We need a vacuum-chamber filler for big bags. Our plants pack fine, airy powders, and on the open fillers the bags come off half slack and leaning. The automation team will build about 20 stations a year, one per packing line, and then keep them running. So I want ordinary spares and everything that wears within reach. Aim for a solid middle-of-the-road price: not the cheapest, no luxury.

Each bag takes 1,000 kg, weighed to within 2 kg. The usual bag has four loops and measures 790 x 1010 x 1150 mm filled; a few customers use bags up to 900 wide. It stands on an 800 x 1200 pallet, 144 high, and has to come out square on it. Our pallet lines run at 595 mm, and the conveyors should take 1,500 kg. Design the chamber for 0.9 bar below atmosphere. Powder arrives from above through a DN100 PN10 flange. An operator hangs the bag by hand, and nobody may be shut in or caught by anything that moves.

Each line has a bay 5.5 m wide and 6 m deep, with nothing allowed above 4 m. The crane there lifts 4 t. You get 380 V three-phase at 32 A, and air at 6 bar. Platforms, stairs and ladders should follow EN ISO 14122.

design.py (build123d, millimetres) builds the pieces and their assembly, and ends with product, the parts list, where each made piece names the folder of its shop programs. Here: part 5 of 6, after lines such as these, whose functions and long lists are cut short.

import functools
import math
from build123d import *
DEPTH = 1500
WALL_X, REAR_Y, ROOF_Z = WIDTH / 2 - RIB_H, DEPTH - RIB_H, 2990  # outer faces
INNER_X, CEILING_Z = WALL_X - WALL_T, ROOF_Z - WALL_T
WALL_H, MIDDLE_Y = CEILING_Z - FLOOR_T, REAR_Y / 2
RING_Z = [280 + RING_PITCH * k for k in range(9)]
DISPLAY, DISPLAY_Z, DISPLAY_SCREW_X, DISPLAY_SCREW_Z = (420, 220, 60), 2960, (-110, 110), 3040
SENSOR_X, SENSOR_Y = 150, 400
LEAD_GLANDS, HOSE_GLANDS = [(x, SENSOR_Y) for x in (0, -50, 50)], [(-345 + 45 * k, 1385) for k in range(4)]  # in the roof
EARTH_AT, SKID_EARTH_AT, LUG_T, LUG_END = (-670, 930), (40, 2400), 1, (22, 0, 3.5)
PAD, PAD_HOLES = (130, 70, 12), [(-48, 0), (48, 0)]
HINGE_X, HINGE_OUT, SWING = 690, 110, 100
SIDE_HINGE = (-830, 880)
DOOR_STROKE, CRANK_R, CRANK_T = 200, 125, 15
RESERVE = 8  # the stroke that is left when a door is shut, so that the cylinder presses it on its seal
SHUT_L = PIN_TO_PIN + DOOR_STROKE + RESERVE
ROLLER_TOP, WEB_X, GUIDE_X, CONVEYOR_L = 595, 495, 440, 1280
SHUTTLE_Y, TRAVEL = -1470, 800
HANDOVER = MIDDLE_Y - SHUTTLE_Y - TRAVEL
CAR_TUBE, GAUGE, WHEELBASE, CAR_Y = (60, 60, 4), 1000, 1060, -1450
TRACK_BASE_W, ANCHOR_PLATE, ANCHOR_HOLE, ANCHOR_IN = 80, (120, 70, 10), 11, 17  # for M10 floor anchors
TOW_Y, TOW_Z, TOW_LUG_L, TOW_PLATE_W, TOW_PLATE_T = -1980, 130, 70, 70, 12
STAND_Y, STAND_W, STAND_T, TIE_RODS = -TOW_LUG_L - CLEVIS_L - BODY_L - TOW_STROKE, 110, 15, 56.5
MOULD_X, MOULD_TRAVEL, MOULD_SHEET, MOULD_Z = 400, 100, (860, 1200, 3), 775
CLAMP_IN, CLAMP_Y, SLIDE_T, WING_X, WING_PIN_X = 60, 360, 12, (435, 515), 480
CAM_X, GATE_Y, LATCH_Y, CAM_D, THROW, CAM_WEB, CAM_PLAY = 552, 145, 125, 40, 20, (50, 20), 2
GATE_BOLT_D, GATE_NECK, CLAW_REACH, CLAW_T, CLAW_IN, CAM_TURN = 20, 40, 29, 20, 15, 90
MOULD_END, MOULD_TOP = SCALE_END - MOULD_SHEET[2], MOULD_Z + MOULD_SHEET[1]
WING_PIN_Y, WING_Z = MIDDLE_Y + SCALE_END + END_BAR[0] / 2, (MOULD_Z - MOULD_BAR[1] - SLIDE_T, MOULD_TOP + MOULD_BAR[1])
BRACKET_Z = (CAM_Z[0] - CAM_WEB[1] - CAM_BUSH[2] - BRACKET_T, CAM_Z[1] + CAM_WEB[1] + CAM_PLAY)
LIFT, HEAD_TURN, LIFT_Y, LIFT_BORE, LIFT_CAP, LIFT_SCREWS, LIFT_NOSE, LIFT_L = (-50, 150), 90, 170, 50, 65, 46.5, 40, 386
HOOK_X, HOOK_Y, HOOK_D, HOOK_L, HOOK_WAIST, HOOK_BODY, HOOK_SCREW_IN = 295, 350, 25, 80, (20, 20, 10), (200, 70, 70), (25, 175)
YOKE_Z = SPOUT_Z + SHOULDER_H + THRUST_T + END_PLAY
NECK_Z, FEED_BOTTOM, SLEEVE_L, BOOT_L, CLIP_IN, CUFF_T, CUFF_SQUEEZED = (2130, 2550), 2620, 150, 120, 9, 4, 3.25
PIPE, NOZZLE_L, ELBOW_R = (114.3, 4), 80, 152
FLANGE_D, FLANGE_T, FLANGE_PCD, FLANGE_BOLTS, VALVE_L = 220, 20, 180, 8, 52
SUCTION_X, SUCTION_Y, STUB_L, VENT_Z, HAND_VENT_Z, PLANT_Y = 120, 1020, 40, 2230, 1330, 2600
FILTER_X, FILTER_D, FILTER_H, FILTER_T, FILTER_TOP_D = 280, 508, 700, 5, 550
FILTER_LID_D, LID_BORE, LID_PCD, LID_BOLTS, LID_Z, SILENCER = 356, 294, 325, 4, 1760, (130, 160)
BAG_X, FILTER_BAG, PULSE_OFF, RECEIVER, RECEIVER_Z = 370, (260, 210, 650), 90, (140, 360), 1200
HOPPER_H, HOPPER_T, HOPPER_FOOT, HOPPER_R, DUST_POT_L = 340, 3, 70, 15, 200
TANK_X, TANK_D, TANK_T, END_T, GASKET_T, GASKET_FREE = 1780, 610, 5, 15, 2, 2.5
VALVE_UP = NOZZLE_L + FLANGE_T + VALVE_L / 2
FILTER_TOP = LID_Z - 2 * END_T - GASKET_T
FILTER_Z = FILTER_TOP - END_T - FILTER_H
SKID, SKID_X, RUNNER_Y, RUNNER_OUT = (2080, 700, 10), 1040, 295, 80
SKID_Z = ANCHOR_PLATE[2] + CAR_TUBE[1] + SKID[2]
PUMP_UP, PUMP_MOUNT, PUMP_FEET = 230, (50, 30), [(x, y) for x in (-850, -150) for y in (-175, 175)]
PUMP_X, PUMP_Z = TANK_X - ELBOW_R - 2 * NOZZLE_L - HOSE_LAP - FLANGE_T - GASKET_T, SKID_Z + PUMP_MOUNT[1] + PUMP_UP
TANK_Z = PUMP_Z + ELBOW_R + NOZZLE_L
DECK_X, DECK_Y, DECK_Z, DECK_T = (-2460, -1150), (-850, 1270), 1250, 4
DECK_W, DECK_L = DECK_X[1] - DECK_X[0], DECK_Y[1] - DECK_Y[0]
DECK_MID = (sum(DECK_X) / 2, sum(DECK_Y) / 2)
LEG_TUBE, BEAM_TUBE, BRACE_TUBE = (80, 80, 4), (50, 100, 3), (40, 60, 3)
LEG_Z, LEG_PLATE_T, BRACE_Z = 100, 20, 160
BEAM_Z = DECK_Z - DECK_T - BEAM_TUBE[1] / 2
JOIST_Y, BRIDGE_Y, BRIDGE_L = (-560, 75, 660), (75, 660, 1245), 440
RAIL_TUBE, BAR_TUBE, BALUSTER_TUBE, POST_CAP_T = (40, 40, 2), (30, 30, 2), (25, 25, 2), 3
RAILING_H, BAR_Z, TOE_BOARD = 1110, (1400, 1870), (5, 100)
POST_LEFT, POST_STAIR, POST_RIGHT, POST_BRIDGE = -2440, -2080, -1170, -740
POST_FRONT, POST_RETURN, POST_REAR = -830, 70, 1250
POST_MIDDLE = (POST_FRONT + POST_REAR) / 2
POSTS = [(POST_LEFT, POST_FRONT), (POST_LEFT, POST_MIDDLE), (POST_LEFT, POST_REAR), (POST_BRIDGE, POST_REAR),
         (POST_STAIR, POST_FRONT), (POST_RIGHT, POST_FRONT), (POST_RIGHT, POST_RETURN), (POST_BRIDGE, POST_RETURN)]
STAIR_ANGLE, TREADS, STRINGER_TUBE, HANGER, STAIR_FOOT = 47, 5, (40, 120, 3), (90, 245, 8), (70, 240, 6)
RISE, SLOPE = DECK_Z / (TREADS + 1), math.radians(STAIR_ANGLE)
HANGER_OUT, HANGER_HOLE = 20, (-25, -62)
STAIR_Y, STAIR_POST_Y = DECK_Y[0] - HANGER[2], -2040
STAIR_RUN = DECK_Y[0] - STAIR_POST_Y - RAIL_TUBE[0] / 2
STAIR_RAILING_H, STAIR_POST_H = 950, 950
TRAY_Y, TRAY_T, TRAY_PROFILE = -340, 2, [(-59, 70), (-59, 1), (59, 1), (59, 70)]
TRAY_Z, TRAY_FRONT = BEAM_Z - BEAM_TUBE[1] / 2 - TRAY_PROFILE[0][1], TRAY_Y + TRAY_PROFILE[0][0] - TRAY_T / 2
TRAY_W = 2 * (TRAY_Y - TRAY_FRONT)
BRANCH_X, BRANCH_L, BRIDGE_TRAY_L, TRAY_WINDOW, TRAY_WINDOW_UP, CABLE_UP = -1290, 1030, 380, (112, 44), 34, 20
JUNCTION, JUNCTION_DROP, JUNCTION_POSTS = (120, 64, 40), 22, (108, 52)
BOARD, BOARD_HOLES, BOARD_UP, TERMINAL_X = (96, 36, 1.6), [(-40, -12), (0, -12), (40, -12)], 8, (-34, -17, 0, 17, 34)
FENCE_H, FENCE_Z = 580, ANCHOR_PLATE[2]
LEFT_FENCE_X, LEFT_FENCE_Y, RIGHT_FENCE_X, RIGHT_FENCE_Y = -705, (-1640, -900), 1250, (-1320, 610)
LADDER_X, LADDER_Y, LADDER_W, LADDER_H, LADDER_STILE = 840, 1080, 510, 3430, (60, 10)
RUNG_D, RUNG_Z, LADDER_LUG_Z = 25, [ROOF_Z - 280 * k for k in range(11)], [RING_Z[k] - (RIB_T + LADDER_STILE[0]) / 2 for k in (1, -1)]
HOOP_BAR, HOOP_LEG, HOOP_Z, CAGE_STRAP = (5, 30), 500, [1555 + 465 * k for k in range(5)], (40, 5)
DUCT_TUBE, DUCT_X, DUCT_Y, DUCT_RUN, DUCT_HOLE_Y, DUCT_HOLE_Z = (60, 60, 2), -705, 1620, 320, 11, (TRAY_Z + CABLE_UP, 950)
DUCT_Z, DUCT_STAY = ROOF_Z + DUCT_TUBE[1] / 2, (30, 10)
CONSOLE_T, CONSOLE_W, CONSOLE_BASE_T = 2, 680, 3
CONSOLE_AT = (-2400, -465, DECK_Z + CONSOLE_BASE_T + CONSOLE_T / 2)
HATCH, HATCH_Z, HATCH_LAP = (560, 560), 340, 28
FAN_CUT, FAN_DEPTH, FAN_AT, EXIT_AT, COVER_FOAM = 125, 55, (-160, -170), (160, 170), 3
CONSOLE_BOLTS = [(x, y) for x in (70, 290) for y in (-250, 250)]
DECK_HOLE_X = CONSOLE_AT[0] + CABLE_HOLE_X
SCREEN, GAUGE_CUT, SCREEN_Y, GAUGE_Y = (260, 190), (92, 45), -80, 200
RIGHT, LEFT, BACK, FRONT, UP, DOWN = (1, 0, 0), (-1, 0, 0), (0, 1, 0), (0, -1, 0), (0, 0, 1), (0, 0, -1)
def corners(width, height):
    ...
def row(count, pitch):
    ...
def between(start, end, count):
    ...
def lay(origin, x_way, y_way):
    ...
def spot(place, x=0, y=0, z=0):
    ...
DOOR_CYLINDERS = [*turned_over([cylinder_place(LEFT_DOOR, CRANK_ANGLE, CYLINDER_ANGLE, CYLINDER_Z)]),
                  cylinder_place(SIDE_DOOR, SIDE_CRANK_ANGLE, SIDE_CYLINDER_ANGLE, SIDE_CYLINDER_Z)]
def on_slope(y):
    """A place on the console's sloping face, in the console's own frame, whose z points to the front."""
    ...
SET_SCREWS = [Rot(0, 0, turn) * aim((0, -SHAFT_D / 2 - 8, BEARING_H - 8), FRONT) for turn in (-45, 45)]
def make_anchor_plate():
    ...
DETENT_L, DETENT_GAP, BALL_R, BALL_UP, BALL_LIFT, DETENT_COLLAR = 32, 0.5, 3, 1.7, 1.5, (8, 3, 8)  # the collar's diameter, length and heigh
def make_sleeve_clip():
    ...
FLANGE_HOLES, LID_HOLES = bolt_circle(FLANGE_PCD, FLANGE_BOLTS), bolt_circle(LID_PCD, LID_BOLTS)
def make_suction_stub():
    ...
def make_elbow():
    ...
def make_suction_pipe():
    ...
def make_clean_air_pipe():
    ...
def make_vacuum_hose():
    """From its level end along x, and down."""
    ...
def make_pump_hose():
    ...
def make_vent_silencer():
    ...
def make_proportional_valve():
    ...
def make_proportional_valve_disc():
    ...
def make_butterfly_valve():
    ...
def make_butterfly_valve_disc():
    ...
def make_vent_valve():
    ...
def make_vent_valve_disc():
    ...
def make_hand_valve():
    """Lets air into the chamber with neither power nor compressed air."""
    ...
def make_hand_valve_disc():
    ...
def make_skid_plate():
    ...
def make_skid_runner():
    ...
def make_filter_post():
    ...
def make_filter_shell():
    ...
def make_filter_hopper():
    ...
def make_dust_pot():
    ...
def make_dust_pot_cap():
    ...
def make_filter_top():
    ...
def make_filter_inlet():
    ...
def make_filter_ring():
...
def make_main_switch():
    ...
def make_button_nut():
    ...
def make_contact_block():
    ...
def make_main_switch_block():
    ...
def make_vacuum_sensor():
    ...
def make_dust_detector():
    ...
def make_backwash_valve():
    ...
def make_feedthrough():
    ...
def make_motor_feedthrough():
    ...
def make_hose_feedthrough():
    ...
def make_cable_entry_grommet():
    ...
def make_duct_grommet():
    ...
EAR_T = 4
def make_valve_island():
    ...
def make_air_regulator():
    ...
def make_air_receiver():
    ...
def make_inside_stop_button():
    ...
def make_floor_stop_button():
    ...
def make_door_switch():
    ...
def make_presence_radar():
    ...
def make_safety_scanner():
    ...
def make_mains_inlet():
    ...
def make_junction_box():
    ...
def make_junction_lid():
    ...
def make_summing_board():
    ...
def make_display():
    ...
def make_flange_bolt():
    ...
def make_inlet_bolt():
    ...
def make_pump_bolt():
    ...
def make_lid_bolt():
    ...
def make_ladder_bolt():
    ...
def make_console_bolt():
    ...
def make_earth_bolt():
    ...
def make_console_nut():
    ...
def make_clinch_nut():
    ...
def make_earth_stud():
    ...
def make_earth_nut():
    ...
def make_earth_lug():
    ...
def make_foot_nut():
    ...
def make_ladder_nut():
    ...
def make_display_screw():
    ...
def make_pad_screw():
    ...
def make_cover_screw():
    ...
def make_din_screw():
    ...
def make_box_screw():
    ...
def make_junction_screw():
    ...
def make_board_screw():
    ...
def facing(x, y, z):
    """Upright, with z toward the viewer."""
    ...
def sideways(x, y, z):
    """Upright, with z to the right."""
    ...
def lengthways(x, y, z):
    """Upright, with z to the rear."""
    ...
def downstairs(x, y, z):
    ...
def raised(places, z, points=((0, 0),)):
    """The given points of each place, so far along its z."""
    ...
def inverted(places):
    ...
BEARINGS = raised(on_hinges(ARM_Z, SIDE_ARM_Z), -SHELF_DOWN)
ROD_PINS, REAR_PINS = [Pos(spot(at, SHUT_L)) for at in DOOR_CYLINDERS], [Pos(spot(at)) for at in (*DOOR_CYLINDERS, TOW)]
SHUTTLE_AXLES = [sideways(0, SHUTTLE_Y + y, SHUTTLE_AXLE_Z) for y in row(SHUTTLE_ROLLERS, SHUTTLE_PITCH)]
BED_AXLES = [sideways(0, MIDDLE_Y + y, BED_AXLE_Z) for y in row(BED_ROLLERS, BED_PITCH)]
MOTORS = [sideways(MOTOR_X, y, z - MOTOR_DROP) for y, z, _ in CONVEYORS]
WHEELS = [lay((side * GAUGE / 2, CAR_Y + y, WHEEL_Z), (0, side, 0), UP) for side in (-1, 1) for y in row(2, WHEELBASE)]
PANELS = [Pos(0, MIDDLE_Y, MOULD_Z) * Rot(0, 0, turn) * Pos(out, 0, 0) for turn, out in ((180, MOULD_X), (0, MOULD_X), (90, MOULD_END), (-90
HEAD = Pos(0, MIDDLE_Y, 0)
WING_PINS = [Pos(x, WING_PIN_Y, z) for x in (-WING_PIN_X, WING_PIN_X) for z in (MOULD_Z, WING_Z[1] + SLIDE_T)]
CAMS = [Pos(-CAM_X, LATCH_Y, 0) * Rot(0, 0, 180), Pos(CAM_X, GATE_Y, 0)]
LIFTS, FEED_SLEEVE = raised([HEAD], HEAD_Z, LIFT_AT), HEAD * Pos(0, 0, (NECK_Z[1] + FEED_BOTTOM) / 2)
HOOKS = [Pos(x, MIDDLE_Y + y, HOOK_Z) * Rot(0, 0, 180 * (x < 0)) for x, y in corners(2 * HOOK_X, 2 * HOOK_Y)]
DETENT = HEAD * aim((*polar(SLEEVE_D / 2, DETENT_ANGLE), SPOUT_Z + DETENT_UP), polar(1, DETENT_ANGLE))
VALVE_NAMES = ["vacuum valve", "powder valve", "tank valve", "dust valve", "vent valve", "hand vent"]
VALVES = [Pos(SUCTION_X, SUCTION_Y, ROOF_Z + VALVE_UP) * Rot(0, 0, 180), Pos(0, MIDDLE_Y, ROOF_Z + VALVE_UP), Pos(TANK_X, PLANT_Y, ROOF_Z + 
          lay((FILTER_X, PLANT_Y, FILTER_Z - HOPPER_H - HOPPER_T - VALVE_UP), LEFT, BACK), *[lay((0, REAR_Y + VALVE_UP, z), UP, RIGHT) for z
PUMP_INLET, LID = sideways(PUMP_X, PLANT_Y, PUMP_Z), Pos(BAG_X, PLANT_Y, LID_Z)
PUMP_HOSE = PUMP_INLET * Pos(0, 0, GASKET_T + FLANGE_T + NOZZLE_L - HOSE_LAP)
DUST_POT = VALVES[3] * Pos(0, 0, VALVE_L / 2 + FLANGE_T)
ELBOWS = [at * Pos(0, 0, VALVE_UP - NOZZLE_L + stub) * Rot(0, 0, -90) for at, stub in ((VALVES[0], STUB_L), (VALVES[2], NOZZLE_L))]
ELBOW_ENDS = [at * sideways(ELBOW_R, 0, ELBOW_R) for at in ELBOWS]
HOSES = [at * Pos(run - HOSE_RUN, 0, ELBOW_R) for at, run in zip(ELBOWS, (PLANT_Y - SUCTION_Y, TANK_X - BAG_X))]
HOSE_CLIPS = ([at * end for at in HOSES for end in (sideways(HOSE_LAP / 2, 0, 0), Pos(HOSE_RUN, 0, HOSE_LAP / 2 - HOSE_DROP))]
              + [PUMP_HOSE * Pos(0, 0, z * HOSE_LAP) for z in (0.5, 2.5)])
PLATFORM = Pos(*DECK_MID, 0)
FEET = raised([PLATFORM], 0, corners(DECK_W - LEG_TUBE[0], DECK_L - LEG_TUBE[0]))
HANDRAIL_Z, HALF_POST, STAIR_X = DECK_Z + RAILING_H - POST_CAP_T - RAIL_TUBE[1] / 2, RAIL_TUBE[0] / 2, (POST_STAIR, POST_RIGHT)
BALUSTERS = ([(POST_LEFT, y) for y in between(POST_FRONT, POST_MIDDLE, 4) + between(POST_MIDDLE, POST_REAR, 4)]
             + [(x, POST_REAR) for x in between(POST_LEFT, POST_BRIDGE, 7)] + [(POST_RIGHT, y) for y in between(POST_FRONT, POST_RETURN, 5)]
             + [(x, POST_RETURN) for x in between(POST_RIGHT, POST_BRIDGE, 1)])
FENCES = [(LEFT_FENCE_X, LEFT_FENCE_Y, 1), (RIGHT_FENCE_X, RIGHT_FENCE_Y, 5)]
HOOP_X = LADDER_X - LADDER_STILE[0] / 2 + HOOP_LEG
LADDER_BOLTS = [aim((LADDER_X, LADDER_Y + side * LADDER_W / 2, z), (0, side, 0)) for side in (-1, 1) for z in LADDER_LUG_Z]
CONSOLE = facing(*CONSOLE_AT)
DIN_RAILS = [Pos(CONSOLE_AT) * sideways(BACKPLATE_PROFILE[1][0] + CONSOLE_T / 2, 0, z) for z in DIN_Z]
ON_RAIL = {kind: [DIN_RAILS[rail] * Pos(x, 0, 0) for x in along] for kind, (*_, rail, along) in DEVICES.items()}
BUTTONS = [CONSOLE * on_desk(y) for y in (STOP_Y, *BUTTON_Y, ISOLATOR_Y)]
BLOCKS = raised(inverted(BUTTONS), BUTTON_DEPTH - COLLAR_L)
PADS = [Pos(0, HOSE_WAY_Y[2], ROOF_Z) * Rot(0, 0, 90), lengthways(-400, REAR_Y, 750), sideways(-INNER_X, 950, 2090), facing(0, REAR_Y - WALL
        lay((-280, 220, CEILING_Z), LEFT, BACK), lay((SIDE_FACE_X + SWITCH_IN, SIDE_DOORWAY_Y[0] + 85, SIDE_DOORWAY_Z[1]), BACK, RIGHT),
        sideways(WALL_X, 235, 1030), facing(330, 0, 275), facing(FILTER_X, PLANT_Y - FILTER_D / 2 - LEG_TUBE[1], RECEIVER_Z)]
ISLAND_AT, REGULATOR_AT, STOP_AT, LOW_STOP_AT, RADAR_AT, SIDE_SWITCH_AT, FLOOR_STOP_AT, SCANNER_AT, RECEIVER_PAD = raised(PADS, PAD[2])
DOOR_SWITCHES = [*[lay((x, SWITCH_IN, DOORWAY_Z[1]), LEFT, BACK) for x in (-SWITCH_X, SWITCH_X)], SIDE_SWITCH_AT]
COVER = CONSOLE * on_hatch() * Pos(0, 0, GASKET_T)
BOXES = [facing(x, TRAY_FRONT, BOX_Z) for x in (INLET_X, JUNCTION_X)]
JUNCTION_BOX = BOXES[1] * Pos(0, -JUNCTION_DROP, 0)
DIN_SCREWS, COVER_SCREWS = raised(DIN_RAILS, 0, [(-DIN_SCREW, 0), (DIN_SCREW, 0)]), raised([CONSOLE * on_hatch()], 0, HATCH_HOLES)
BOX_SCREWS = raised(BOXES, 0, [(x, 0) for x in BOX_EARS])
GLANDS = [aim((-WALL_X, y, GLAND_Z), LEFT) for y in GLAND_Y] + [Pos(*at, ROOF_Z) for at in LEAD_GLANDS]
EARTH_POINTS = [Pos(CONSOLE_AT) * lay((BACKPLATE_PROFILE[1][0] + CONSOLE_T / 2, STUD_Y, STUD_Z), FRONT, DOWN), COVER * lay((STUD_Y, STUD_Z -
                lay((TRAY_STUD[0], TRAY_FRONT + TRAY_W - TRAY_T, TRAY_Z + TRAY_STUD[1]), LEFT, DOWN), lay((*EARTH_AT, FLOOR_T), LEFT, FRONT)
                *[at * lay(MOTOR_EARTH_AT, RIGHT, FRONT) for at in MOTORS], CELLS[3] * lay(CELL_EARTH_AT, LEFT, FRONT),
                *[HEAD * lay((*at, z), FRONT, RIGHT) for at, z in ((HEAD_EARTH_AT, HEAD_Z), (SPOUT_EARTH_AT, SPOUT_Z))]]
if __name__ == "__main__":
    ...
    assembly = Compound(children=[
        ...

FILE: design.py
        VALVES[0] * make_proportional_valve(),  # Proportional valve-1
        VALVES[0] * make_proportional_valve_disc(),  # Proportional valve disc-1
        *[at * make_butterfly_valve() for at in VALVES[1:4]],  # Butterfly valve
        *[at * make_butterfly_valve_disc() for at in VALVES[1:4]],  # Butterfly valve disc
        VALVES[4] * make_vent_valve(),  # Vent valve-1
        VALVES[4] * Rot(-90, 0, 0) * make_vent_valve_disc(),  # Vent valve disc-1
        VALVES[5] * make_hand_valve(),  # Hand valve-1
        VALVES[5] * make_hand_valve_disc(),  # Hand valve disc-1
        VALVES[0] * Pos(0, 0, VALVE_UP - NOZZLE_L) * make_suction_stub(),  # Suction stub-1
        *[at * make_flange_bolt() for at in raised(VALVES, VALVE_L / 2 + FLANGE_T, FLANGE_HOLES)],  # Flange bolt
        *[at * make_elbow() for at in ELBOWS],  # Elbow
        lay((TANK_X, PLANT_Y, TANK_Z - NOZZLE_L), LEFT, BACK) * make_elbow(),  # Elbow-3
        ELBOW_ENDS[0] * make_suction_pipe(),  # Suction pipe-1
        ELBOW_ENDS[1] * make_clean_air_pipe(),  # Clean air pipe-1
        *[at * make_vacuum_hose() for at in HOSES],  # Vacuum hose
        PUMP_HOSE * make_pump_hose(),  # Pump hose-1
        *[at * make_sleeve_clip() for at in HOSE_CLIPS],  # Sleeve clip
        Pos(SKID_X, PLANT_Y, SKID_Z - SKID[2] / 2) * make_skid_plate(),  # Skid plate-1
        *[sideways(SKID_X - SKID[0] / 2 - RUNNER_OUT, PLANT_Y + y, ANCHOR_PLATE[2] + CAR_TUBE[1] / 2) * make_skid_runner() for y in (-RUNNER_Y, RUNNER_Y)],  # Skid runner
        *[Pos(SKID_X + x, PLANT_Y + y, ANCHOR_PLATE[2] / 2) * Rot(0, 0, 90) * make_anchor_plate() for x, y in corners(SKID[0] + RUNNER_OUT, 2 * RUNNER_Y)],  # Anchor plate
        *[Pos(FILTER_X, PLANT_Y + y, SKID_Z) * make_filter_post() for y in row(2, FILTER_D + LEG_TUBE[1])],  # Filter post
        Pos(FILTER_X, PLANT_Y, FILTER_Z) * make_filter_shell(),  # Filter shell-1
        Pos(FILTER_X, PLANT_Y, FILTER_Z - HOPPER_H) * make_filter_hopper(),  # Filter hopper-1
        DUST_POT * make_dust_pot(),  # Dust pot-1
        DUST_POT * Pos(0, 0, DUST_POT_L) * make_dust_pot_cap(),  # Dust pot cap-1
        DUST_POT * Pos(0, 0, DUST_POT_L - 2 * CLIP_IN) * make_sleeve_clip(),  # Sleeve clip-9
        *[at * make_vent_silencer() for at in raised(VALVES[4:], VALVE_L / 2)],  # Vent silencer
        Pos(FILTER_X, PLANT_Y, FILTER_TOP - END_T / 2) * make_filter_top(),  # Filter top-1
        Pos(SUCTION_X, PLANT_Y, FILTER_TOP) * make_filter_inlet(),  # Filter inlet-1
        LID * Pos(0, 0, -1.5 * END_T - GASKET_T) * make_filter_ring(),  # Filter ring-1
        LID * Pos(0, 0, -END_T - GASKET_T / 2) * make_filter_gasket(),  # Filter gasket-1
        LID * Pos(0, 0, -END_T / 2) * make_filter_lid(),  # Filter lid-1
        *[at * make_lid_bolt() for at in raised([LID], 0, LID_HOLES)],  # Lid bolt
        LID * Pos(0, -PULSE_OFF, -END_T) * make_blow_tube(),  # Blow tube-1
        Pos(BAG_X, PLANT_Y, FILTER_TOP) * make_filter_bag(),  # Filter bag-1
        Pos(BAG_X, PLANT_Y - PULSE_OFF, LID_Z) * make_backwash_valve(),  # Backwash valve-1
        Pos(TANK_X, PLANT_Y, TANK_Z + END_T) * make_tank_shell(),  # Tank shell-1

        *[Pos(TANK_X, PLANT_Y, z) * make_tank_end() for z in (TANK_Z + END_T / 2, ROOF_Z - END_T / 2)],  # Tank end
        *[Pos(TANK_X, PLANT_Y, SKID_Z) * at * make_tank_leg() for at in PolarLocations((TANK_D + CAR_TUBE[0]) / 2, 4, 45)],  # Tank leg
        PUMP_INLET * Pos(0, 0, GASKET_T / 2) * make_pump_gasket(),  # Pump gasket-1
        *[at * make_inlet_bolt() for at in raised([PUMP_INLET], GASKET_T + FLANGE_T, FLANGE_HOLES)],  # Inlet bolt
        Pos(PUMP_X, PLANT_Y, PUMP_Z) * make_vacuum_pump(),  # Vacuum pump-1
        *[Pos(PUMP_X + x, PLANT_Y + y, SKID_Z) * make_pump_mount() for x, y in PUMP_FEET],  # Pump mount
        *[Pos(PUMP_X + x, PLANT_Y + y, PUMP_Z - PUMP_UP + PUMP_FOOT_T) * make_pump_bolt() for x, y in PUMP_FEET],  # Pump bolt

        *[at * make_platform_leg() for at in raised(FEET, LEG_Z)],  # Platform leg
        *[at * make_leg_plate() for at in raised(FEET, LEG_Z - LEG_PLATE_T / 2)],  # Leg plate
        *[at * make_levelling_foot() for at in FEET],  # Levelling foot
        *[at * make_foot_nut() for at in inverted(raised(FEET, LEG_Z - LEG_PLATE_T))],  # Foot nut
        *[sideways(DECK_X[0] + LEG_TUBE[0], DECK_MID[1] + y, BEAM_Z) * make_end_beam() for y in row(2, DECK_L - BEAM_TUBE[0])],  # End beam
        *[lengthways(DECK_MID[0] + x, DECK_Y[0] + LEG_TUBE[0], BEAM_Z) * make_side_beam() for x in row(2, DECK_W - BEAM_TUBE[0])],  # Side beam
        *[sideways(DECK_X[0] + LEG_TUBE[0], DECK_MID[1] + y, BRACE_Z) * make_end_brace() for y in row(2, DECK_L - LEG_TUBE[0])],  # End brace
        *[lengthways(DECK_MID[0] + x, DECK_Y[0] + LEG_TUBE[0], BRACE_Z) * make_side_brace() for x in row(2, DECK_W - LEG_TUBE[0])],  # Side brace
        *[sideways(DECK_X[0] + BEAM_TUBE[0], y, BEAM_Z) * make_joist() for y in JOIST_Y],  # Joist
        *[sideways(DECK_X[1], y, BEAM_Z) * make_bridge_beam() for y in BRIDGE_Y],  # Bridge beam
        PLATFORM * Pos(0, 0, DECK_Z - DECK_T / 2) * make_deck_plate(),  # Deck plate-1
        Pos(DECK_X[1], BRIDGE_Y[1], DECK_Z - DECK_T / 2) * make_bridge_plate(),  # Bridge plate-1
        sideways(DECK_MID[0], TRAY_Y, TRAY_Z) * make_cable_tray(),  # Cable tray-1
        facing(BRANCH_X, TRAY_Y + (TRAY_W + BRANCH_L) / 2, TRAY_Z) * make_branch_tray(),  # Branch tray-1
        sideways(BRANCH_X + (TRAY_W + BRIDGE_TRAY_L) / 2, BRIDGE_Y[1], TRAY_Z) * make_bridge_tray(),  # Bridge tray-1
        *[stand(x + side * HANGER_OUT, STAIR_Y + HANGER[2] / 2, DECK_Z - HANGER[1] / 2) * make_stair_hanger() for x, side, stand in zip(STAIR_X, (-1, 1), (facing, lengthways))],  # Stair hanger
        *[downstairs(x, STAIR_Y, STRINGER_TOP) * make_stringer() for x in STAIR_X],  # Stringer
        *[Pos(x, STAIR_POST_Y + 85, STAIR_FOOT[2] / 2) * make_stair_foot() for x in STAIR_X],  # Stair foot
        *[sideways(sum(STAIR_X) / 2, STAIR_Y + 5 - k * RISE / math.tan(SLOPE), DECK_Z - k * RISE) * make_tread() for k in range(TREADS, 0, -1)],  # Tread
        *[Pos(x, y, DECK_Z - DECK_T) * make_railing_post() for x, y in POSTS],  # Railing post
        *[Pos(x, STAIR_POST_Y, STAIR_FOOT[2]) * make_stair_post() for x in STAIR_X],  # Stair post
        *[Pos(x, y, DECK_Z + RAILING_H - POST_CAP_T) * make_post_cap() for x, y in POSTS],  # Post cap
        *[Pos(x, STAIR_POST_Y, STAIR_FOOT[2] + STAIR_POST_H) * make_post_cap() for x in STAIR_X],  # Post cap
        *[lengthways(POST_LEFT, y + HALF_POST, HANDRAIL_Z) * make_left_handrail() for y in (POST_FRONT, POST_MIDDLE)],  # Left handrail
        *[lengthways(POST_LEFT, y + HALF_POST, z) * make_left_railing_bar() for y in (POST_FRONT, POST_MIDDLE) for z in BAR_Z],  # Left railing bar
        sideways(POST_LEFT + HALF_POST, POST_REAR, HANDRAIL_Z) * make_rear_handrail(),  # Rear handrail-1
        *[sideways(POST_LEFT + HALF_POST, POST_REAR, z) * make_rear_railing_bar() for z in BAR_Z],  # Rear railing bar
        lengthways(POST_RIGHT, POST_FRONT + HALF_POST, HANDRAIL_Z) * make_right_handrail(),  # Right handrail-1
        *[lengthways(POST_RIGHT, POST_FRONT + HALF_POST, z) * make_right_railing_bar() for z in BAR_Z],  # Right railing bar
        sideways(POST_RIGHT + HALF_POST, POST_RETURN, HANDRAIL_Z) * make_bridge_handrail(),  # Bridge handrail-1
        *[sideways(POST_RIGHT + HALF_POST, POST_RETURN, z) * make_bridge_railing_bar() for z in BAR_Z],  # Bridge railing bar
        *[lengthways(POST_LEFT, y + HALF_POST, DECK_Z + TOE_BOARD[1] / 2) * make_left_toe_board() for y in (POST_FRONT, POST_MIDDLE)],  # Left toe board
        sideways(POST_LEFT + HALF_POST, POST_REAR, DECK_Z + TOE_BOARD[1] / 2) * make_rear_toe_board(),  # Rear toe board-1
        lengthways(POST_RIGHT, POST_FRONT + HALF_POST, DECK_Z + TOE_BOARD[1] / 2) * make_right_toe_board(),  # Right toe board-1
        sideways(POST_RIGHT + HALF_POST, POST_RETURN, DECK_Z + TOE_BOARD[1] / 2) * make_bridge_toe_board(),  # Bridge toe board-1
        *[Pos(x, y, BAR_Z[0] + BAR_TUBE[1] / 2) * make_baluster() for x, y in BALUSTERS],  # Baluster
        *[downstairs(x, DECK_Y[0], DECK_Z + STAIR_RAILING_H - RAIL_TUBE[1] / 2 / math.cos(SLOPE)) * make_stair_handrail() for x in STAIR_X],  # Stair handrail
        *[downstairs(x, DECK_Y[0], z) * make_stair_railing_bar() for x in STAIR_X for z in BAR_Z],  # Stair railing bar
        *[Pos(x, DECK_Y[0] - run, BAR_Z[0] - run * math.tan(SLOPE) + BAR_TUBE[1] / 2 / math.cos(SLOPE)) * make_stair_baluster() for x in STAIR_X for run in between(0, STAIR_RUN, 6)],  # Stair baluster

        *[Pos(x, y, FENCE_Z / 2) * make_anchor_plate() for x, span, _ in FENCES for y in span],  # Anchor plate
        *[Pos(x, y, FENCE_Z) * Rot(0, 0, turn) * make_fence_post() for x, span, _ in FENCES for y, turn in zip(span, (180, 0))],  # Fence post
        *[Pos(x, y, FENCE_Z + RAIL_TUBE[1]) * make_fence_baluster() for x, span, count in FENCES for y in between(*span, count)],  # Fence baluster
        lengthways(LEFT_FENCE_X, LEFT_FENCE_Y[0], FENCE_Z + FENCE_H - HALF_POST) * make_left_fence_top(),  # Left fence top-1
        lengthways(LEFT_FENCE_X, LEFT_FENCE_Y[0] + HALF_POST, FENCE_Z + HALF_POST) * make_left_fence_foot(),  # Left fence foot-1
        lengthways(RIGHT_FENCE_X, RIGHT_FENCE_Y[0], FENCE_Z + FENCE_H - HALF_POST) * make_right_fence_top(),  # Right fence top-1
        lengthways(RIGHT_FENCE_X, RIGHT_FENCE_Y[0] + HALF_POST, FENCE_Z + HALF_POST) * make_right_fence_foot(),  # Right fence foot-1
        *[Pos(LADDER_X, LADDER_Y + y, 0) * make_ladder_stile() for y in row(2, LADDER_W - LADDER_STILE[1])],  # Ladder stile
        *[lengthways(LADDER_X, LADDER_Y, z) * make_ladder_rung() for z in RUNG_Z],  # Ladder rung
        *[Pos(HOOP_X, LADDER_Y, z) * make_cage_hoop() for z in HOOP_Z],  # Cage hoop
        *[Pos(HOOP_X - CAGE_STRAP[0] / 2, LADDER_Y + y, HOOP_Z[0] - HOOP_BAR[1] / 2) * make_cage_strap() for y in row(2, LADDER_W + 2 * HOOP_BAR[0] + CAGE_STRAP[1])],  # Cage strap
        *[at * make_ladder_bolt() for at in LADDER_BOLTS],  # Ladder bolt
        *[at * make_ladder_nut() for at in raised(inverted(LADDER_BOLTS), 2 * LADDER_STILE[1])],  # Ladder nut
        Pos(DUCT_X, DUCT_Y, 0) * make_duct_riser(),  # Duct riser-1
        *[Pos(DUCT_X, DUCT_Y, 0) * at * make_duct_grommet() for at in DUCT_HOLES],  # Duct grommet
        lengthways(DUCT_X + (DUCT_TUBE[0] + DUCT_STAY[0]) / 2, DEPTH, RING_Z[0]) * make_duct_stay(),  # Duct stay-1
        facing(DUCT_X, DUCT_Y, DUCT_Z) * make_duct_top(),  # Duct top-1

        Pos(*CONSOLE_AT[:2], DECK_Z + CONSOLE_BASE_T / 2) * make_console_base(),  # Console base-1
        Pos(DECK_HOLE_X, TRAY_Y, DECK_Z + (CONSOLE_BASE_T - DECK_T) / 2) * make_cable_entry_grommet(),  # Cable entry grommet-1
        *[CONSOLE * Pos(0, 0, z) * make_console_side() for z in row(2, CONSOLE_W + CONSOLE_T)],  # Console side
        sideways(*CONSOLE_AT) * make_console_back(),  # Console back-1
        CONSOLE * make_console_hood(),  # Console hood-1
        CONSOLE * make_console_front(),  # Console front-1
        COVER * Pos(0, 0, -COVER_FOAM / 2) * make_console_gasket(),  # Console gasket-1
        COVER * Pos(0, 0, CONSOLE_T / 2) * make_console_cover(),  # Console cover-1
        COVER * Pos(*FAN_AT, CONSOLE_T) * make_filter_fan(),  # Filter fan-1
        COVER * Pos(*EXIT_AT, CONSOLE_T) * make_exit_filter(),  # Exit filter-1
        *[at * make_cover_screw() for at in raised(COVER_SCREWS, GASKET_T + CONSOLE_T)],  # Cover screw
        *[at * make_console_bolt() for at in raised([Pos(*CONSOLE_AT[:2], DECK_Z)], CONSOLE_BASE_T, CONSOLE_BOLTS)],  # Console bolt
        *[at * make_console_nut() for at in inverted(raised([Pos(*CONSOLE_AT[:2], DECK_Z)], -DECK_T, CONSOLE_BOLTS))],  # Console nut
        Pos(CONSOLE_AT) * Pos(0, 0, HATCH_Z) * make_backplate(),  # Backplate-1
        *[at * make_din_rail() for at in DIN_RAILS],  # Din rail
        *[at * make_din_screw() for at in raised(DIN_SCREWS, 1)],  # Din screw
        *[at * make_power_supply() for at in ON_RAIL["supply"]],  # Power supply
        *[at * make_control_fuse() for at in ON_RAIL["fuse"]],  # Control fuse
        *[at * make_plc() for at in ON_RAIL["plc"]],  # Plc
        *[at * make_analogue_module() for at in ON_RAIL["analogue"]],  # Analogue module
        *[at * make_weight_transmitter() for at in ON_RAIL["transmitter"]],  # Weight transmitter
        *[at * make_safety_relay() for at in ON_RAIL["relay"]],  # Safety relay
        *[at * make_pump_breaker() for at in ON_RAIL["pump breaker"]],  # Pump breaker
        *[at * make_circuit_breaker() for at in ON_RAIL["breaker"]],  # Circuit breaker
        *[at * make_contactor() for at in ON_RAIL["contactor"]],  # Contactor
        *[at * make_inverter() for at in ON_RAIL["inverter"]],  # Inverter
        *[at * make_terminal_strip() for at in ON_RAIL["terminals"]],  # Terminal strip
        CONSOLE * on_slope(SCREEN_Y) * make_touch_screen(),  # Touch screen-1
        CONSOLE * on_slope(GAUGE_Y) * make_vacuum_gauge(),  # Vacuum gauge-1
        BUTTONS[0] * make_emergency_stop(),  # Emergency stop-1
        *[at * make_push_button() for at in BUTTONS[1:-1]],  # Push button
        BUTTONS[-1] * make_main_switch(),  # Main switch-1
        *[at * make_button_nut() for at in raised(inverted(BUTTONS), CONSOLE_T)],  # Button nut
        *[at * make_contact_block() for at in BLOCKS[:-1]],  # Contact block
        BLOCKS[-1] * make_main_switch_block(),  # Main switch block-1
        BOXES[0] * make_mains_inlet(),  # Mains inlet-1
        JUNCTION_BOX * make_junction_box(),  # Junction box-1
        JUNCTION_BOX * Pos(0, 0, JUNCTION[2]) * make_junction_lid(),  # Junction lid-1
        JUNCTION_BOX * Pos(0, 0, BOARD_UP) * make_summing_board(),  # Summing board-1
        *[at * make_board_screw() for at in raised([JUNCTION_BOX], BOARD_UP + BOARD[2], BOARD_HOLES)],  # Board screw
        *[at * make_junction_screw() for at in raised([JUNCTION_BOX], JUNCTION[2] + 3, corners(*JUNCTION_POSTS))],  # Junction screw
        *[at * make_box_screw() for at in raised(BOX_SCREWS, EAR_T)],  # Box screw
        *[at * make_clinch_nut() for at in raised(inverted(DIN_SCREWS + COVER_SCREWS), CONSOLE_T) + raised(inverted(BOX_SCREWS), TRAY_T)],  # Clinch nut
        ISLAND_AT * make_valve_island(),  # Valve island-1
        REGULATOR_AT * make_air_regulator(),  # Air regulator-1
        RECEIVER_PAD * make_air_receiver(),  # Air receiver-1
        *[at * make_inside_stop_button() for at in (STOP_AT, LOW_STOP_AT)],  # Inside stop button
        FLOOR_STOP_AT * make_floor_stop_button(),  # Floor stop button-1
        *[at * make_door_switch() for at in DOOR_SWITCHES],  # Door switch
        RADAR_AT * make_presence_radar(),  # Presence radar-1
        SCANNER_AT * make_safety_scanner(),  # Safety scanner-1
        *[at * make_pad_screw() for at in raised(raised(PADS, PAD[2]) + DOOR_SWITCHES[:2], EAR_T, PAD_HOLES)],  # Pad screw
        Pos(-SENSOR_X, SENSOR_Y, ROOF_Z) * make_vacuum_sensor(),  # Vacuum sensor-1
        Pos(SENSOR_X, SENSOR_Y, ROOF_Z) * make_dust_detector(),  # Dust detector-1
        *[at * make_feedthrough() for at in GLANDS[:5] + GLANDS[6:]],  # Feedthrough
        GLANDS[5] * make_motor_feedthrough(),  # Motor feedthrough-1
        *[Pos(*at, ROOF_Z) * make_hose_feedthrough() for at in HOSE_GLANDS],  # Hose feedthrough
        *[at * make_earth_lug() for at in EARTH_POINTS],  # Earth lug
        *[at * make_earth_stud() for at in raised(EARTH_POINTS[:3], -CONSOLE_T)],  # Earth stud
        *[at * make_earth_nut() for at in raised(EARTH_POINTS[:3], LUG_T)],  # Earth nut
        *[at * make_earth_bolt() for at in raised(EARTH_POINTS[3:], LUG_T)],  # Earth bolt
        facing(0, 0, DISPLAY_Z) * make_display(),  # Display-1
        *[lengthways(x, 10, DISPLAY_SCREW_Z) * make_display_screw() for x in DISPLAY_SCREW_X],  # Display screw
    ])

    # ------------------------------------------------------------ the copies by name
    COPIES = {}
    for child in assembly.children:
        COPIES[f"{child.label}-{sum(copy.label == child.label for copy in COPIES.values()) + 1}"] = child
    ROOM = {name: copy.bounding_box(optimal=False) for name, copy in COPIES.items()}

    def named(pieces, where=None):
        """The copies of the pieces in a comma-separated list; where picks them by their middle."""
        return [name for piece in pieces.split(", ") for name, copy in COPIES.items() if piece in (name, copy.label) and (not where or where(ROOM[name].center()))]

    def numbered(piece, *numbers):
        return ", ".join(f"{piece}-{k}" for k in numbers)

    def left(p): return p.X < 0
    def right(p): return p.X > 0
    def outside(p): return p.Y < -700
    def inside(p): return p.Y > 50 and abs(p.X) < INNER_X
    def left_hinge(p): return p.X < 0 and -700 < p.Y < 50
    def right_hinge(p): return p.X > 0 and -700 < p.Y < 50
    def side_hinge(p): return p.X < -WALL_X and p.Y > 50
    def on_gate(p): return p.Y < MIDDLE_Y - MOULD_END
    def on_back(p): return p.Y > MIDDLE_Y + MOULD_END
    def on_left_panel(p): return p.X < -MOULD_X - 1
    def on_right_panel(p): return p.X > MOULD_X + 1

    def touch(a, b, gap=0.2):
        near = all(lo < hi + gap for lo, hi in (*zip(ROOM[a].min, ROOM[b].max), *zip(ROOM[b].min, ROOM[a].max)))
        return near and COPIES[a].distance_to(COPIES[b]) < gap

    def joined(kind, table):
        """One join wherever a copy on the left of the table meets one on its right."""
        return [[a, b, kind] for pieces, others in table.items() for a in named(pieces) for b in named(others) if touch(a, b)]

    WALLS = "Left wall, Right wall, Rear wall"
    UPRIGHT_RIBS = "Bottom upright rib, Upright rib, Top upright rib"
    DECK_BARS = "Left railing bar, Rear railing bar, Right railing bar, Bridge railing bar"
    TOE_BOARDS = "Left toe board, Rear toe board, Right toe board, Bridge toe board"
    # MAG welds, continuous wherever they hold vacuum; thin sheet and stainless pieces are TIG welded, stainless to steel with 309L filler.
    # The butt joints of ribs and door frame are ground to a double V and welded through; they are drawn square
    # Both ends of each upright rib and neck side are ground to a K, with a root gap of 1, and welded through; they are drawn square
    # The laps of the roof's ribs are welded shut. Weld toes at the doorway's corners, the door beams' ends and the side frame are ground smooth
    WELDS = {
        WALLS + ", Sill, Pedestal": "Floor plate", "Left wall, Right wall": "Rear wall, Sill, Jamb, Header", "Jamb": "Sill, Header", "Roof": WALLS + ", Header",
        f"Side rib, Short side rib, {UPRIGHT_RIBS}, Neck side, Neck end, Side cylinder bracket": WALLS, "Ladder lug": "Right wall, Side rib, Corner rib",
        "Corner rib": WALLS + ", Side rib, Short side rib, Rear rib, Hatch rib", "Rear rib, Hatch rib, Hatch pad": "Rear wall", "Hatch rib": "Floor plate, Rear rib",
        "Door post": WALLS + ", Floor plate, Roof, Sill, Jamb, Header, Side rib", "Door beam": WALLS + ", Sill, Header",
        f"{UPRIGHT_RIBS}, Neck side": "Floor plate, Roof, Side rib, Short side rib",
        "Cross rib": WALLS + ", Floor plate", "Roof rib, Roof beam, Lifting lug, Feed pipe, Duct top": "Roof", "Roof beam": "Roof rib",
        "Side frame": "Neck side, Neck end, Short side rib, Side jamb stop, Side header stop", "Neck end": "Neck side", "Jamb stop": "Jamb", "Header stop": "Sill, Header",
        "Bearing shelf, Gusset, Cylinder bracket, Display lug, Sill lug": "Sill, Jamb, Header, Side frame", "Gusset": "Bearing shelf, Cylinder bracket",
        "Mounting pad": WALLS + ", Roof, Sill, Neck end, Filter post", "Pedestal cap": "Pedestal", "Duct riser": "Duct top", "Duct stay": "Duct riser, Corner rib",
        "Lug boss": "Cylinder bracket, Side cylinder bracket, Sill lug",
        "Leaf edge rib, Leaf middle rib, Leaf cross rib, Leaf arm, Leaf stile, Window pad, Cover spacer": "Leaf skin", "Cover strip": "Cover spacer",
        "Leaf strap, Leaf arm, Leaf cross rib": "Leaf edge rib, Leaf middle rib", "Side door rib": "Side door skin", "Side door cross rib, Side door arm": "Side door skin, Side door rib",
        "Hub": "Leaf arm, Leaf strap, Side door arm", "Crank": "Hinge shaft, Side hinge shaft",
        "Track": "Track base, End stop", "Cylinder stand, Fence post, Skid runner": "Anchor plate", "Shuttle crossbar, Shuttle sidebar, Shuttle channel, Wheel cheek": "Shuttle leg",
        "Tow plate": "Shuttle crossbar", "Motor bar": "Shuttle channel, Bed channel, Motor plate", "Chain guard band": "Chain guard cover", "Guide lip, Guide strip": "Pallet guide, Slotted guide",
        "Shuttle case floor, Bed case floor": "Shuttle case wall, Bed case wall, Shuttle channel, Bed channel",
        "Scale crossbar": "Scale post, Bed channel, Cell pad, Spout pad, Pallet stop", "Scale post": "Post tie, Rear bar, Gate bracket, Latch bracket", "Mould slide": "Wing stay",
        "Mould stiffener": "Mould sheet, Mould bar, Rear bar, Gate bar", "Cam bar": "Cam web, Gate bar, Gate claw", "Gate bolt": "Gate bar",
        "Hook beam": "Beam end, Head plate", "Spout neck": "Head plate", "Spout, Spout sleeve": "Spout plate", "Stop peg": "Spout plate, Lift yoke",
        "Nozzle, Suction stub": "Roof, Rear wall, Pipe flange, Tapped flange, Elbow, Filter lid, Filter hopper, Tank end", "Dust pot": "Pipe flange", "Elbow": "Suction pipe, Clean air pipe",
        "Skid plate": "Skid runner, Filter post, Tank leg", "Filter shell": "Filter post, Filter hopper", "Filter top": "Filter shell, Filter ring, Filter inlet",
        "Blow tube": "Filter lid", "Tank shell": "Tank end, Tank leg",
        "Platform leg": "Leg plate, End beam, Side beam, End brace, Side brace, Bridge beam", "Side beam": "Joist, Bridge beam, Cable tray, Bridge tray",
        "Deck plate": "End beam, Side beam, Joist, Railing post", "Bridge plate": "Bridge beam, Railing post-4, Railing post-8", "Branch tray": "Joist, Cable tray, Bridge tray",
        "Stair hanger": "End beam, Platform leg, Stringer", "Stringer": "Tread, Stair foot", "Stair post": "Stair foot", "Railing post": "Platform leg, End beam, Side beam, Bridge beam",
        f"Post cap, Left handrail, Rear handrail, Right handrail, Bridge handrail, Stair handrail, Stair railing bar, {DECK_BARS}": "Railing post, Stair post",
        TOE_BOARDS: "Deck plate, Bridge plate, Railing post", "Baluster": DECK_BARS, "Stair baluster": "Stair railing bar", "Fence post, Fence baluster": "Left fence top, Left fence foot, Right fence top, Right fence foot",
        "Ladder rung, Cage hoop": "Ladder stile", "Cage strap": "Cage hoop",
        "Console side": "Console base, Console back, Console hood, Console front", "Console back": "Console base, Backplate",
    }
    GLUED = {"Jamb seal": "Jamb", "Header seal": "Sill, Header", "Side jamb seal, Side header seal": "Side frame", "Meeting seal": "Cover strip", "Gap seal": "Leaf skin-1",
             "Warning plate": "Leaf skin", "Console gasket": "Console cover", "Spout wiper": "Spout sleeve"}
    # Spring pins and rubber cuffs grip by their own spring, and are drawn at their fitted size
    PRESSED = {"Hub pin": "Hub, Hinge shaft, Side hinge shaft", "Spout boot": "Spout", "Feed sleeve": "Feed pipe, Spout neck", "Dust pot cap": "Dust pot",
               "Cam pin": "Cam web, Cam journal, Cam actuator shaft", "Cam bush": "Gate bracket, Latch bracket", "Spout bush": "Spout sleeve",
               "Vacuum hose, Pump hose": "Suction pipe, Clean air pipe, Filter inlet, Nozzle",
               "Clinch nut, Earth stud": "Backplate, Console front, Console cover, Cable tray"}
    CLAMPED = {"Boot clip": "Spout boot", "Sleeve clip": "Feed sleeve, Dust pot cap, Vacuum hose, Pump hose"}
    RAIL_DEVICES = "Power supply, Control fuse, Plc, Analogue module, Weight transmitter, Safety relay, Pump breaker, Circuit breaker, Contactor, Inverter, Terminal strip"
    SNAPPED = {RAIL_DEVICES: "Din rail", "Touch screen, Vacuum gauge": "Console hood", "Filter fan, Exit filter": "Console cover"}

    # ------------------------------------------------------------ bodies and joints
    HINGE_PIECES = "Hub, Hub pin, Hub bolt, Crank, Bearing inner ring, Set screw"
    LEAF_PIECES = ("Leaf skin, Leaf edge rib, Leaf middle rib, Leaf cross rib, Leaf arm, Leaf strap, Leaf stile, Window pad, Window gasket, "
                   f"Window pane, Pane band, Window frame, Window screw, Warning plate, Hinge shaft, {HINGE_PIECES}")
    bodies = {
        "frame": ["Floor plate-1"],
        "left door": named(LEAF_PIECES, left_hinge) + named("Cover spacer, Cover strip, Meeting seal, Gap seal"),
        "right door": named(LEAF_PIECES, right_hinge),
        "side door": named(f"Side door skin, Side door rib, Side door cross rib, Side door arm, Side hinge shaft, {HINGE_PIECES}", side_hinge),
        "shuttle": named("Shuttle leg, Shuttle crossbar, Shuttle sidebar, Shuttle channel, Tow plate, Tow nut, Wheel cheek, Wheel sleeve, Wheel bolt, Wheel nut, "
                         "End skirt, Side skirt, Skirt screw, Shuttle roller axle, Shuttle chain, Shuttle drive chain, Shuttle gearmotor, Roller bolt, Motor bar, "
                         "Motor plate, Motor bolt, Chain guard band, Chain guard cover, Guard screw, Shuttle case wall, Shuttle case floor, "
                         "Pallet guide, Slotted guide, Guide lip, Guide bolt, Photocell, Shuttle cylinder rod, Earth lug, Earth bolt", outside),
        "load": ["Pallet-1", "Bulk bag-1"],
    }
    # The PLC keeps the sequence by the reed switches: the leaves swing only with the shuttle out, the left one opens first and shuts last.
    DOORS_OPEN = {"left door": SWING, "right door": SWING}
    HOOKS_IN = {f"hook {k}": HOOK_L for k in range(1, len(HOOKS) + 1)}
    BAG_FREE = {**DOORS_OPEN, **HOOKS_IN, "head lift": LIFT[1], "mould latch": CAM_TURN, "mould gate": CAM_TURN}

    joints = [{"name": "shuttle", "type": "slide", "on": "frame", "moves": "shuttle", "at": [0, STAND_Y, TOW_Z], "axis": BACK, "range": [0, TRAVEL], "after": DOORS_OPEN},
              {"name": "load", "type": "slide", "on": "frame", "moves": "load", "at": [0, MIDDLE_Y, ROLLER_TOP], "axis": FRONT, "range": [0, HANDOVER + TRAVEL],
               "loose": True, "after": BAG_FREE}]
    drives = [{"joint": "shuttle", "by": ["Shuttle cylinder barrel-1", "Shuttle cylinder rod-1"], "rated": 1680, "peak": 1870, "speed": 100}]
    stops = [{"joint": "shuttle", "at": end, "between": [f"Shuttle crossbar-{3 - k}", f"Shock absorber-{k}"]} for k, end in enumerate((0, TRAVEL), 1)]
    loops, couples = [], []

    # Place, axis and rated torque, which is the cylinder's pull at 6 bar on the crank's shortest lever.
    HINGES = {"left": ((-HINGE_X, -HINGE_OUT), DOWN, 130), "right": ((HINGE_X, -HINGE_OUT), UP, 130), "side": (SIDE_HINGE, DOWN, 110)}
    for k, ((side, (hinge, axis, torque)), at) in enumerate(zip(HINGES.items(), DOOR_CYLINDERS), 1):
        door, barrel, rod = f"{side} door", f"{side} cylinder", f"{side} rod"
        bodies[barrel] = named(f"Door cylinder caps-{k}, Door cylinder barrel-{k}, Rear clevis pin-{k}, Pin clip-{len(ROD_PINS) + k}, " + numbered("Door throttle", 2 * k - 1, 2 * k))
        bodies[rod] = named(f"Door cylinder rod-{k}, Clevis pin-{k}, Pin clip-{k}")
        joints += [{"name": door, "type": "hinge", "on": "frame", "moves": door, "at": [*hinge, spot(BEARINGS[2 * k - 1]).Z], "axis": axis, "range": [0, SWING],
                    **({"after": {"left door": SWING}} if side == "right" else {})},
                   {"name": barrel, "type": "hinge", "on": "frame", "moves": barrel, "at": spot(at), "axis": axis, "range": [-10, 10]},
                   {"name": rod, "type": "slide", "on": barrel, "moves": rod, "at": spot(at, DOOR_STROKE), "axis": Plane(at).x_dir, "range": [0, DOOR_STROKE - RESERVE]}]
        loops.append({"between": [rod, door], "at": spot(at, SHUT_L), "axis": UP})
        drives.append({"joint": door, "by": [f"Door cylinder barrel-{k}", f"Door cylinder rod-{k}"], "rated": torque, "peak": 230, "speed": 20})

    for k, at in enumerate(WHEELS, 1):
        bodies[f"wheel {k}"] = [f"Wheel-{k}"]
        joints.append({"name": f"wheel {k}", "type": "hinge", "on": "shuttle", "moves": f"wheel {k}", "at": spot(at), "axis": RIGHT})
        couples.append({"follows": f"wheel {k}", "drive": "shuttle", "between": [f"Wheel-{k}", f"Track-{(k + 1) // 2}"], "friction": True})

    for n, (kind, carrier, axles, torque, rpm) in enumerate((("Shuttle", "shuttle", SHUTTLE_AXLES, 58, 56), ("Bed", "frame", BED_AXLES, 81, 40)), 1):
        drive, middle = f"{kind.lower()} conveyor", len(axles) // 2
        bodies[drive] = [f"{kind} gearmotor shaft-1", f"Drive sprocket-{n}", f"Set screw-{len(BEARINGS) * len(SET_SCREWS) + n}"]
        joints.append({"name": drive, "type": "hinge", "on": carrier, "moves": drive, "at": spot(MOTORS[n - 1]), "axis": RIGHT})
        drives.append({"joint": drive, "by": [f"{kind} gearmotor-1", f"{kind} gearmotor shaft-1"], "rated": torque, "peak": 1.5 * torque, "speed": 6 * rpm, "brake": True})
        for k in sorted(range(1, len(axles) + 1), key=lambda k: abs(k - middle - 0.5)):
            name, inner = f"{kind.lower()} roller {k}", k + 1 if k < middle else k - 1
            bodies[name] = [f"{kind} roller-{k}"]
            joints.append({"name": name, "type": "hinge", "on": carrier, "moves": name, "at": spot(axles[k - 1]), "axis": RIGHT})
            if k in (middle, middle + 1):
                couples.append({"follows": name, "drive": drive, "between": [f"{kind} roller-{k}", f"Drive sprocket-{n}"], "belt": f"{kind} drive chain-1"})
            else:
                couples.append({"follows": name, "drive": f"{kind.lower()} roller {inner}", "between": [f"{kind} roller-{k}", f"{kind} roller-{inner}"],
                                "belt": f"{kind} chain-{k if k < middle else k - 2}"})

    # The mould's sides are set to the bag's width by hand. A quarter turn of each cam bar swings its wing 20 clear at the front.
    CAM_PIECES = "Cam bar, Cam web, Cam journal, Cam pin, Cam actuator shaft"
    bodies["mould latch"] = named(f"{CAM_PIECES}, Gate claw", left)
    bodies["mould gate"] = named(CAM_PIECES, right) + named("Gate bar, Gate bolt, Mould sheet, Mould stiffener", on_gate)
    for k, (side, cam, where, way) in enumerate((("left", "mould latch", on_left_panel, LEFT), ("right", "mould gate", on_right_panel, RIGHT)), 1):
        wing, panel, bolt, slide = f"{side} wing", f"{side} mould", named("Clamp bolt", where)[0], named("Mould slide", where)[0]
        bodies[wing], bodies[panel] = named("Mould slide, Wing stay", where), named("Mould sheet, Mould bar, Mould stiffener, Clamp washer, Clamp bolt", where)
        joints += [{"name": cam, "type": "hinge", "on": "frame", "moves": cam, "at": spot(CAMS[k - 1], z=BRACKET_Z[1]), "axis": UP, "range": [0, CAM_TURN],
                    **({"after": {**DOORS_OPEN, "mould latch": CAM_TURN}} if side == "right" else {})},
                   {"name": wing, "type": "hinge", "on": "frame", "moves": wing, "at": spot(WING_PINS[2 * k - 1]), "axis": [0, 0, way[0]], "range": [0, 1.1]},
                   {"name": panel, "type": "slide", "on": wing, "moves": panel, "at": spot(PANELS[k - 1]), "axis": way, "range": [0, MOULD_TRAVEL], "holds_by": [bolt, slide]}]
        loops.append({"between": [wing, cam], "type": "slot", "at": spot(CAMS[k - 1], -THROW, z=WING_Z[1] + SLIDE_T / 2), "axis": UP, "along": BACK})
        drives.append({"joint": cam, "by": [f"Cam actuator-{k}", f"Cam actuator shaft-{k}"], "rated": 55, "peak": 55, "speed": 20})
        stops += [{"joint": panel, "at": end, "between": [bolt, slide]} for end in (0, MOULD_TRAVEL)]

    # The head comes down to take a bag, draws it taut with 1200 N while it fills, and rises out of its neck once the hooks have let go.
    # It is turned only when it is down, and rises only while the switch reports its detent home.
    bodies["head lift"] = named("Lift yoke, Lift cylinder rod, Lift nut, Head detent, Stop peg-1")
    bodies["head detent"] = ["Head detent pin-1"]
    bodies["head turn"] = named("Spout plate, Spout, Spout boot, Boot clip, Spout sleeve, Spout bush, Spout wiper, Thrust ring, Sleeve nut, Stop peg-2, Stop peg-3, "
                                "Relief valve, Bag pressure sensor, Hook cylinder, Hook screw, Earth lug-10, Earth bolt-7")
    joints += [{"name": "head lift", "type": "slide", "on": "frame", "moves": "head lift", "at": spot(LIFTS[0]), "axis": UP, "range": LIFT, "after": HOOKS_IN},
               {"name": "head turn", "type": "hinge", "on": "head lift", "moves": "head turn", "at": spot(HEAD, z=YOKE_Z), "axis": UP, "range": [-HEAD_TURN, HEAD_TURN],
                "holds_by": ["Head detent pin-1", "Spout sleeve-1"]},
               {"name": "head detent", "type": "slide", "on": "head lift", "moves": "head detent", "at": spot(DETENT), "axis": Plane(DETENT).z_dir, "range": [0, BALL_LIFT]}]
    drives.append({"joint": "head lift", "by": ["Lift cylinder-1", "Lift cylinder rod-1"], "rated": 1980, "peak": 1980, "speed": 100, "brake": True})  # both cylinders
    stops += [{"joint": "head lift", "at": end, "between": ["Lift cylinder rod-1", "Lift cylinder-1"]} for end in LIFT]
    stops += [{"joint": "head turn", "at": end, "between": [f"Stop peg-{k}", "Stop peg-1"]} for k, end in ((2, HEAD_TURN), (3, -HEAD_TURN))]
    stops += [{"joint": "head detent", "at": end, "between": ["Head detent pin-1", "Head detent-1"]} for end in (0, BALL_LIFT)]
    for k, (name, at) in enumerate(zip(HOOKS_IN, HOOKS), 1):
        unit = [f"Hook cylinder-{k}", f"Hook cylinder ram-{k}"]
        bodies[name] = [unit[1], f"Loop hook-{k}"]
        joints.append({"name": name, "type": "slide", "on": "head turn", "moves": name, "at": spot(at), "axis": -Plane(at).x_dir, "range": [0, HOOK_L]})
        drives.append({"joint": name, "by": unit, "rated": 460, "peak": 460, "speed": 80})
        stops += [{"joint": name, "at": end, "between": unit} for end in (0, HOOK_L)]

    VALVE_CASES = named("Proportional valve, Butterfly valve, Vent valve, Hand valve")
    for name, at, case in zip(VALVE_NAMES, VALVES, VALVE_CASES):
        unit = [case, case.replace("valve", "valve disc")]
        bodies[name] = unit[1:]
        joints.append({"name": name, "type": "hinge", "on": "frame", "moves": name, "at": spot(at), "axis": Plane(at).x_dir, "range": [0, 90]})
        if name == "hand vent":
            joints[-1]["holds_by"] = unit
            stops += [{"joint": name, "at": end, "between": unit} for end in (0, 90)]
        else:
            drives.append({"joint": name, "by": unit, "rated": 40, "peak": 40, "speed": 45})

    # ------------------------------------------------------------ order of assembly
    def put(pieces, way, where=None, travel=150):
        return [{"put": [pieces] if pieces.startswith("@") else named(pieces, where), "from": way, "travel": travel}]

    def in_turn(pieces, way, where=None, travel=150):
        return [step for piece in pieces.split(", ") for step in put(piece, way, where, travel)]

    def along(pieces, *moves):
        return [{"put": [pieces] if pieces.startswith("@") else named(pieces), "path": moves}]

    def from_sides(pieces, travel=150):
        return put(pieces, LEFT, left, travel) + put(pieces, RIGHT, right, travel)

    def in_tiers(pieces, way, where):
        """From the floor up, so that each tier spaces the next."""
        levels = sorted({round(ROOM[name].center().Z) for name in named(pieces, where)})
        return [step for z in levels for step in put(pieces, way, lambda p: where(p) and round(p.Z) == z)]

    def screw_in(pieces, where=None, travel=40):
        """Fasteners come along their own axes."""
        ways = {}
        for name in named(pieces, where):
            ways.setdefault((COPIES[name].label, *(round(v, 3) for v in Plane(COPIES[name].location).z_dir)), []).append(name)
        return [{"put": names, "from": way, "travel": travel} for (_, *way), names in ways.items()]

    def one_by_one(pieces, travel=40):
        return [step for name in named(pieces) for step in screw_in(name, travel=travel)]

    def group(name, *steps):
        return [{"group": name, "steps": sum(steps, [])}]

    def opened(pieces):
        return [{"put": named(pieces), "in_place": "opened"}]

    def earthed(k):
        return screw_in(f"Earth lug-{k}, Earth bolt-{k - 3}")

    def conveyor_steps(kind, where, guard_way, lid, left_guide):
        return (put(f"{kind} gearmotor, {kind} gearmotor shaft", LEFT, travel=80) + screw_in("Motor bolt, Drive sprocket", where, 50) + screw_in("Set screw", where, 20)
                + along(f"{kind} roller, {kind} roller axle", [0, 0, 92], OUT) + screw_in("Roller bolt", where, 30)
                + [{"put": named(f"{kind} chain, {kind} drive chain"), "in_place": "wound"}]  # laid round and closed with a connecting link
                + group(f"{kind} guard", put("Chain guard band", UP, where), put("Chain guard cover", RIGHT, where)) + put(f"@{kind} guard", guard_way, travel=215) + screw_in("Guard screw", where)
                + group(f"{kind} lid", in_turn(lid, LEFT, lambda p: where(p) and right(p))) + put(f"@{kind} lid", FRONT, travel=1400)
                + put(left_guide, FRONT, travel=1400) + screw_in("Guide bolt, Photocell", where, 30))

    def leaf_group(name, where, *extras):
        return group(name, in_turn("Leaf skin, Window pad", FRONT, where), put("Leaf stile", BACK, where), *extras[:1],
                     in_turn("Leaf edge rib, Leaf middle rib, Leaf cross rib, Leaf arm, Leaf strap", FRONT, where), put("Hub", UP, where, 110), *extras[1:],
                     put(numbered("Window gasket", 1, 2, 3, 4), FRONT, where), in_turn("Pane band, Window pane", FRONT, where), put(numbered("Window gasket", 5, 6, 7, 8), FRONT, where),
                     in_turn("Window frame, Window screw, Warning plate", FRONT, where))

    OUT = [0, -DEPTH - 200, 0]  # through the doorway
    HEAD_CLEAR = {name: Vector(0, 0, LIFT[1]) for name in bodies["head lift"] + bodies["head turn"] + bodies["head detent"]}
    HEAD_CLEAR |= {name: Vector(0, 0, LIFT[1]) - Plane(at).x_dir * HOOK_L for hook, at in zip(HOOKS_IN, HOOKS) for name in bodies[hook]}
    order = sum([
        # the shell
        put("Floor plate", UP), put("Cross rib, Pedestal", UP), put("Pedestal cap", UP),
        put("Left wall", LEFT), put("Right wall", RIGHT), put("Rear wall", BACK), in_turn("Door beam, Door post, Sill, Jamb, Header, Jamb stop, Header stop", FRONT),
        put("Mounting pad-3", RIGHT), put("Mounting pad-4, Mounting pad-8", FRONT), put("Roof", UP), along("Feed pipe, Mounting pad-5", [0, 0, -500], OUT),
        put("Nozzle-1, Nozzle-2, Mounting pad-1, Lifting lug, Display lug", UP), put("Tapped flange-1, Tapped flange-2", UP), in_turn("Roof rib, Roof beam", UP),
        put("Nozzle-5, Nozzle-6, Mounting pad-2, Hatch pad, Rear rib", BACK), put("Tapped flange-5, Tapped flange-6, Hatch rib", BACK),
        in_tiers(f"Side rib, {UPRIGHT_RIBS}", LEFT, left), in_tiers(f"Side rib, {UPRIGHT_RIBS}", RIGHT, right),
        in_turn("Neck side, Neck end, Mounting pad-6, Short side rib, Side frame, Side jamb stop, Side header stop, Side cylinder bracket", LEFT),
        from_sides("Corner rib", 300), put("Ladder lug, Mounting pad-7", RIGHT), in_turn("Bearing shelf, Gusset", LEFT, side_hinge),
        put("Sill lug, Cylinder bracket, " + numbered("Bearing shelf", 1, 2, 3, 4), FRONT), put(numbered("Gusset", 1, 2, 3, 4, 7), FRONT, travel=320), put("Lug boss", FRONT),
        put("Duct top", UP), in_turn("Duct stay, Duct riser", BACK),
        # scale, bed and mould
        *[group(f"{side} panel", in_turn("Mould sheet, Mould stiffener, Mould bar", way, where)) + group(f"{side} wing frame", in_turn("Wing stay, Mould slide", way, where))
          + group(f"{side} side", put(f"@{side} wing frame", way), put(f"@{side} panel", way, travel=250), screw_in("Clamp washer, Clamp bolt", where))
          for side, way, where in (("left", LEFT, on_left_panel), ("right", RIGHT, on_right_panel))],
        group("weighed frame", put("Scale crossbar-1", UP), put("Bed channel", UP), put("Scale crossbar-3", DOWN), in_turn("Cell pad, Motor bar, Motor plate", DOWN, inside),
              in_turn("Bed case floor, Bed case wall", UP), from_sides("Scale post"), from_sides("Post tie"),
              put("Scale crossbar-2, Gate bracket, Latch bracket", FRONT), put("Scale crossbar-4, Pallet stop, Rear bar", BACK),
              put("Spout pad", UP), put("Mould stiffener", BACK, on_back), put("Mould sheet-3", FRONT), one_by_one("Cam bush"), earthed(7),
              group("left bed guide", in_turn("Pallet guide-3, Guide strip-1", RIGHT)), conveyor_steps("Bed", inside, DOWN, "Pallet guide, Guide lip, Guide strip", "@left bed guide"),
              along("@left side", [200, 0, 0], OUT), along("@right side", [-200, 0, 0], OUT),
              put("Wing washer", BACK), put("Wing pin", UP, travel=50), along("Wing shim", [0, 0, -12], [0, 150, 0]), put("Pin clip", BACK, on_back)),
        along("Weigh module", [0, 60, 0], [0, 0, 200], OUT), screw_in("Cell bolt", travel=200), *[along(name, [0, 0, 300], OUT) for name in ("Earth lug-8", "Earth bolt-5")],
        along("@weighed frame", [0, 0, 200], OUT), screw_in("Cell screw", travel=200),
        # the filling head
        group("head frame", in_turn("Head plate, Hook beam", DOWN), put("Beam end-1", FRONT), put("Beam end-2", BACK), put("Spout neck", DOWN),
              put("Lift cylinder, Lift cylinder rod", UP, travel=250), screw_in("Lift screw"), earthed(9)),
        group("yoke", in_turn("Lift yoke, Stop peg-1", DOWN)),
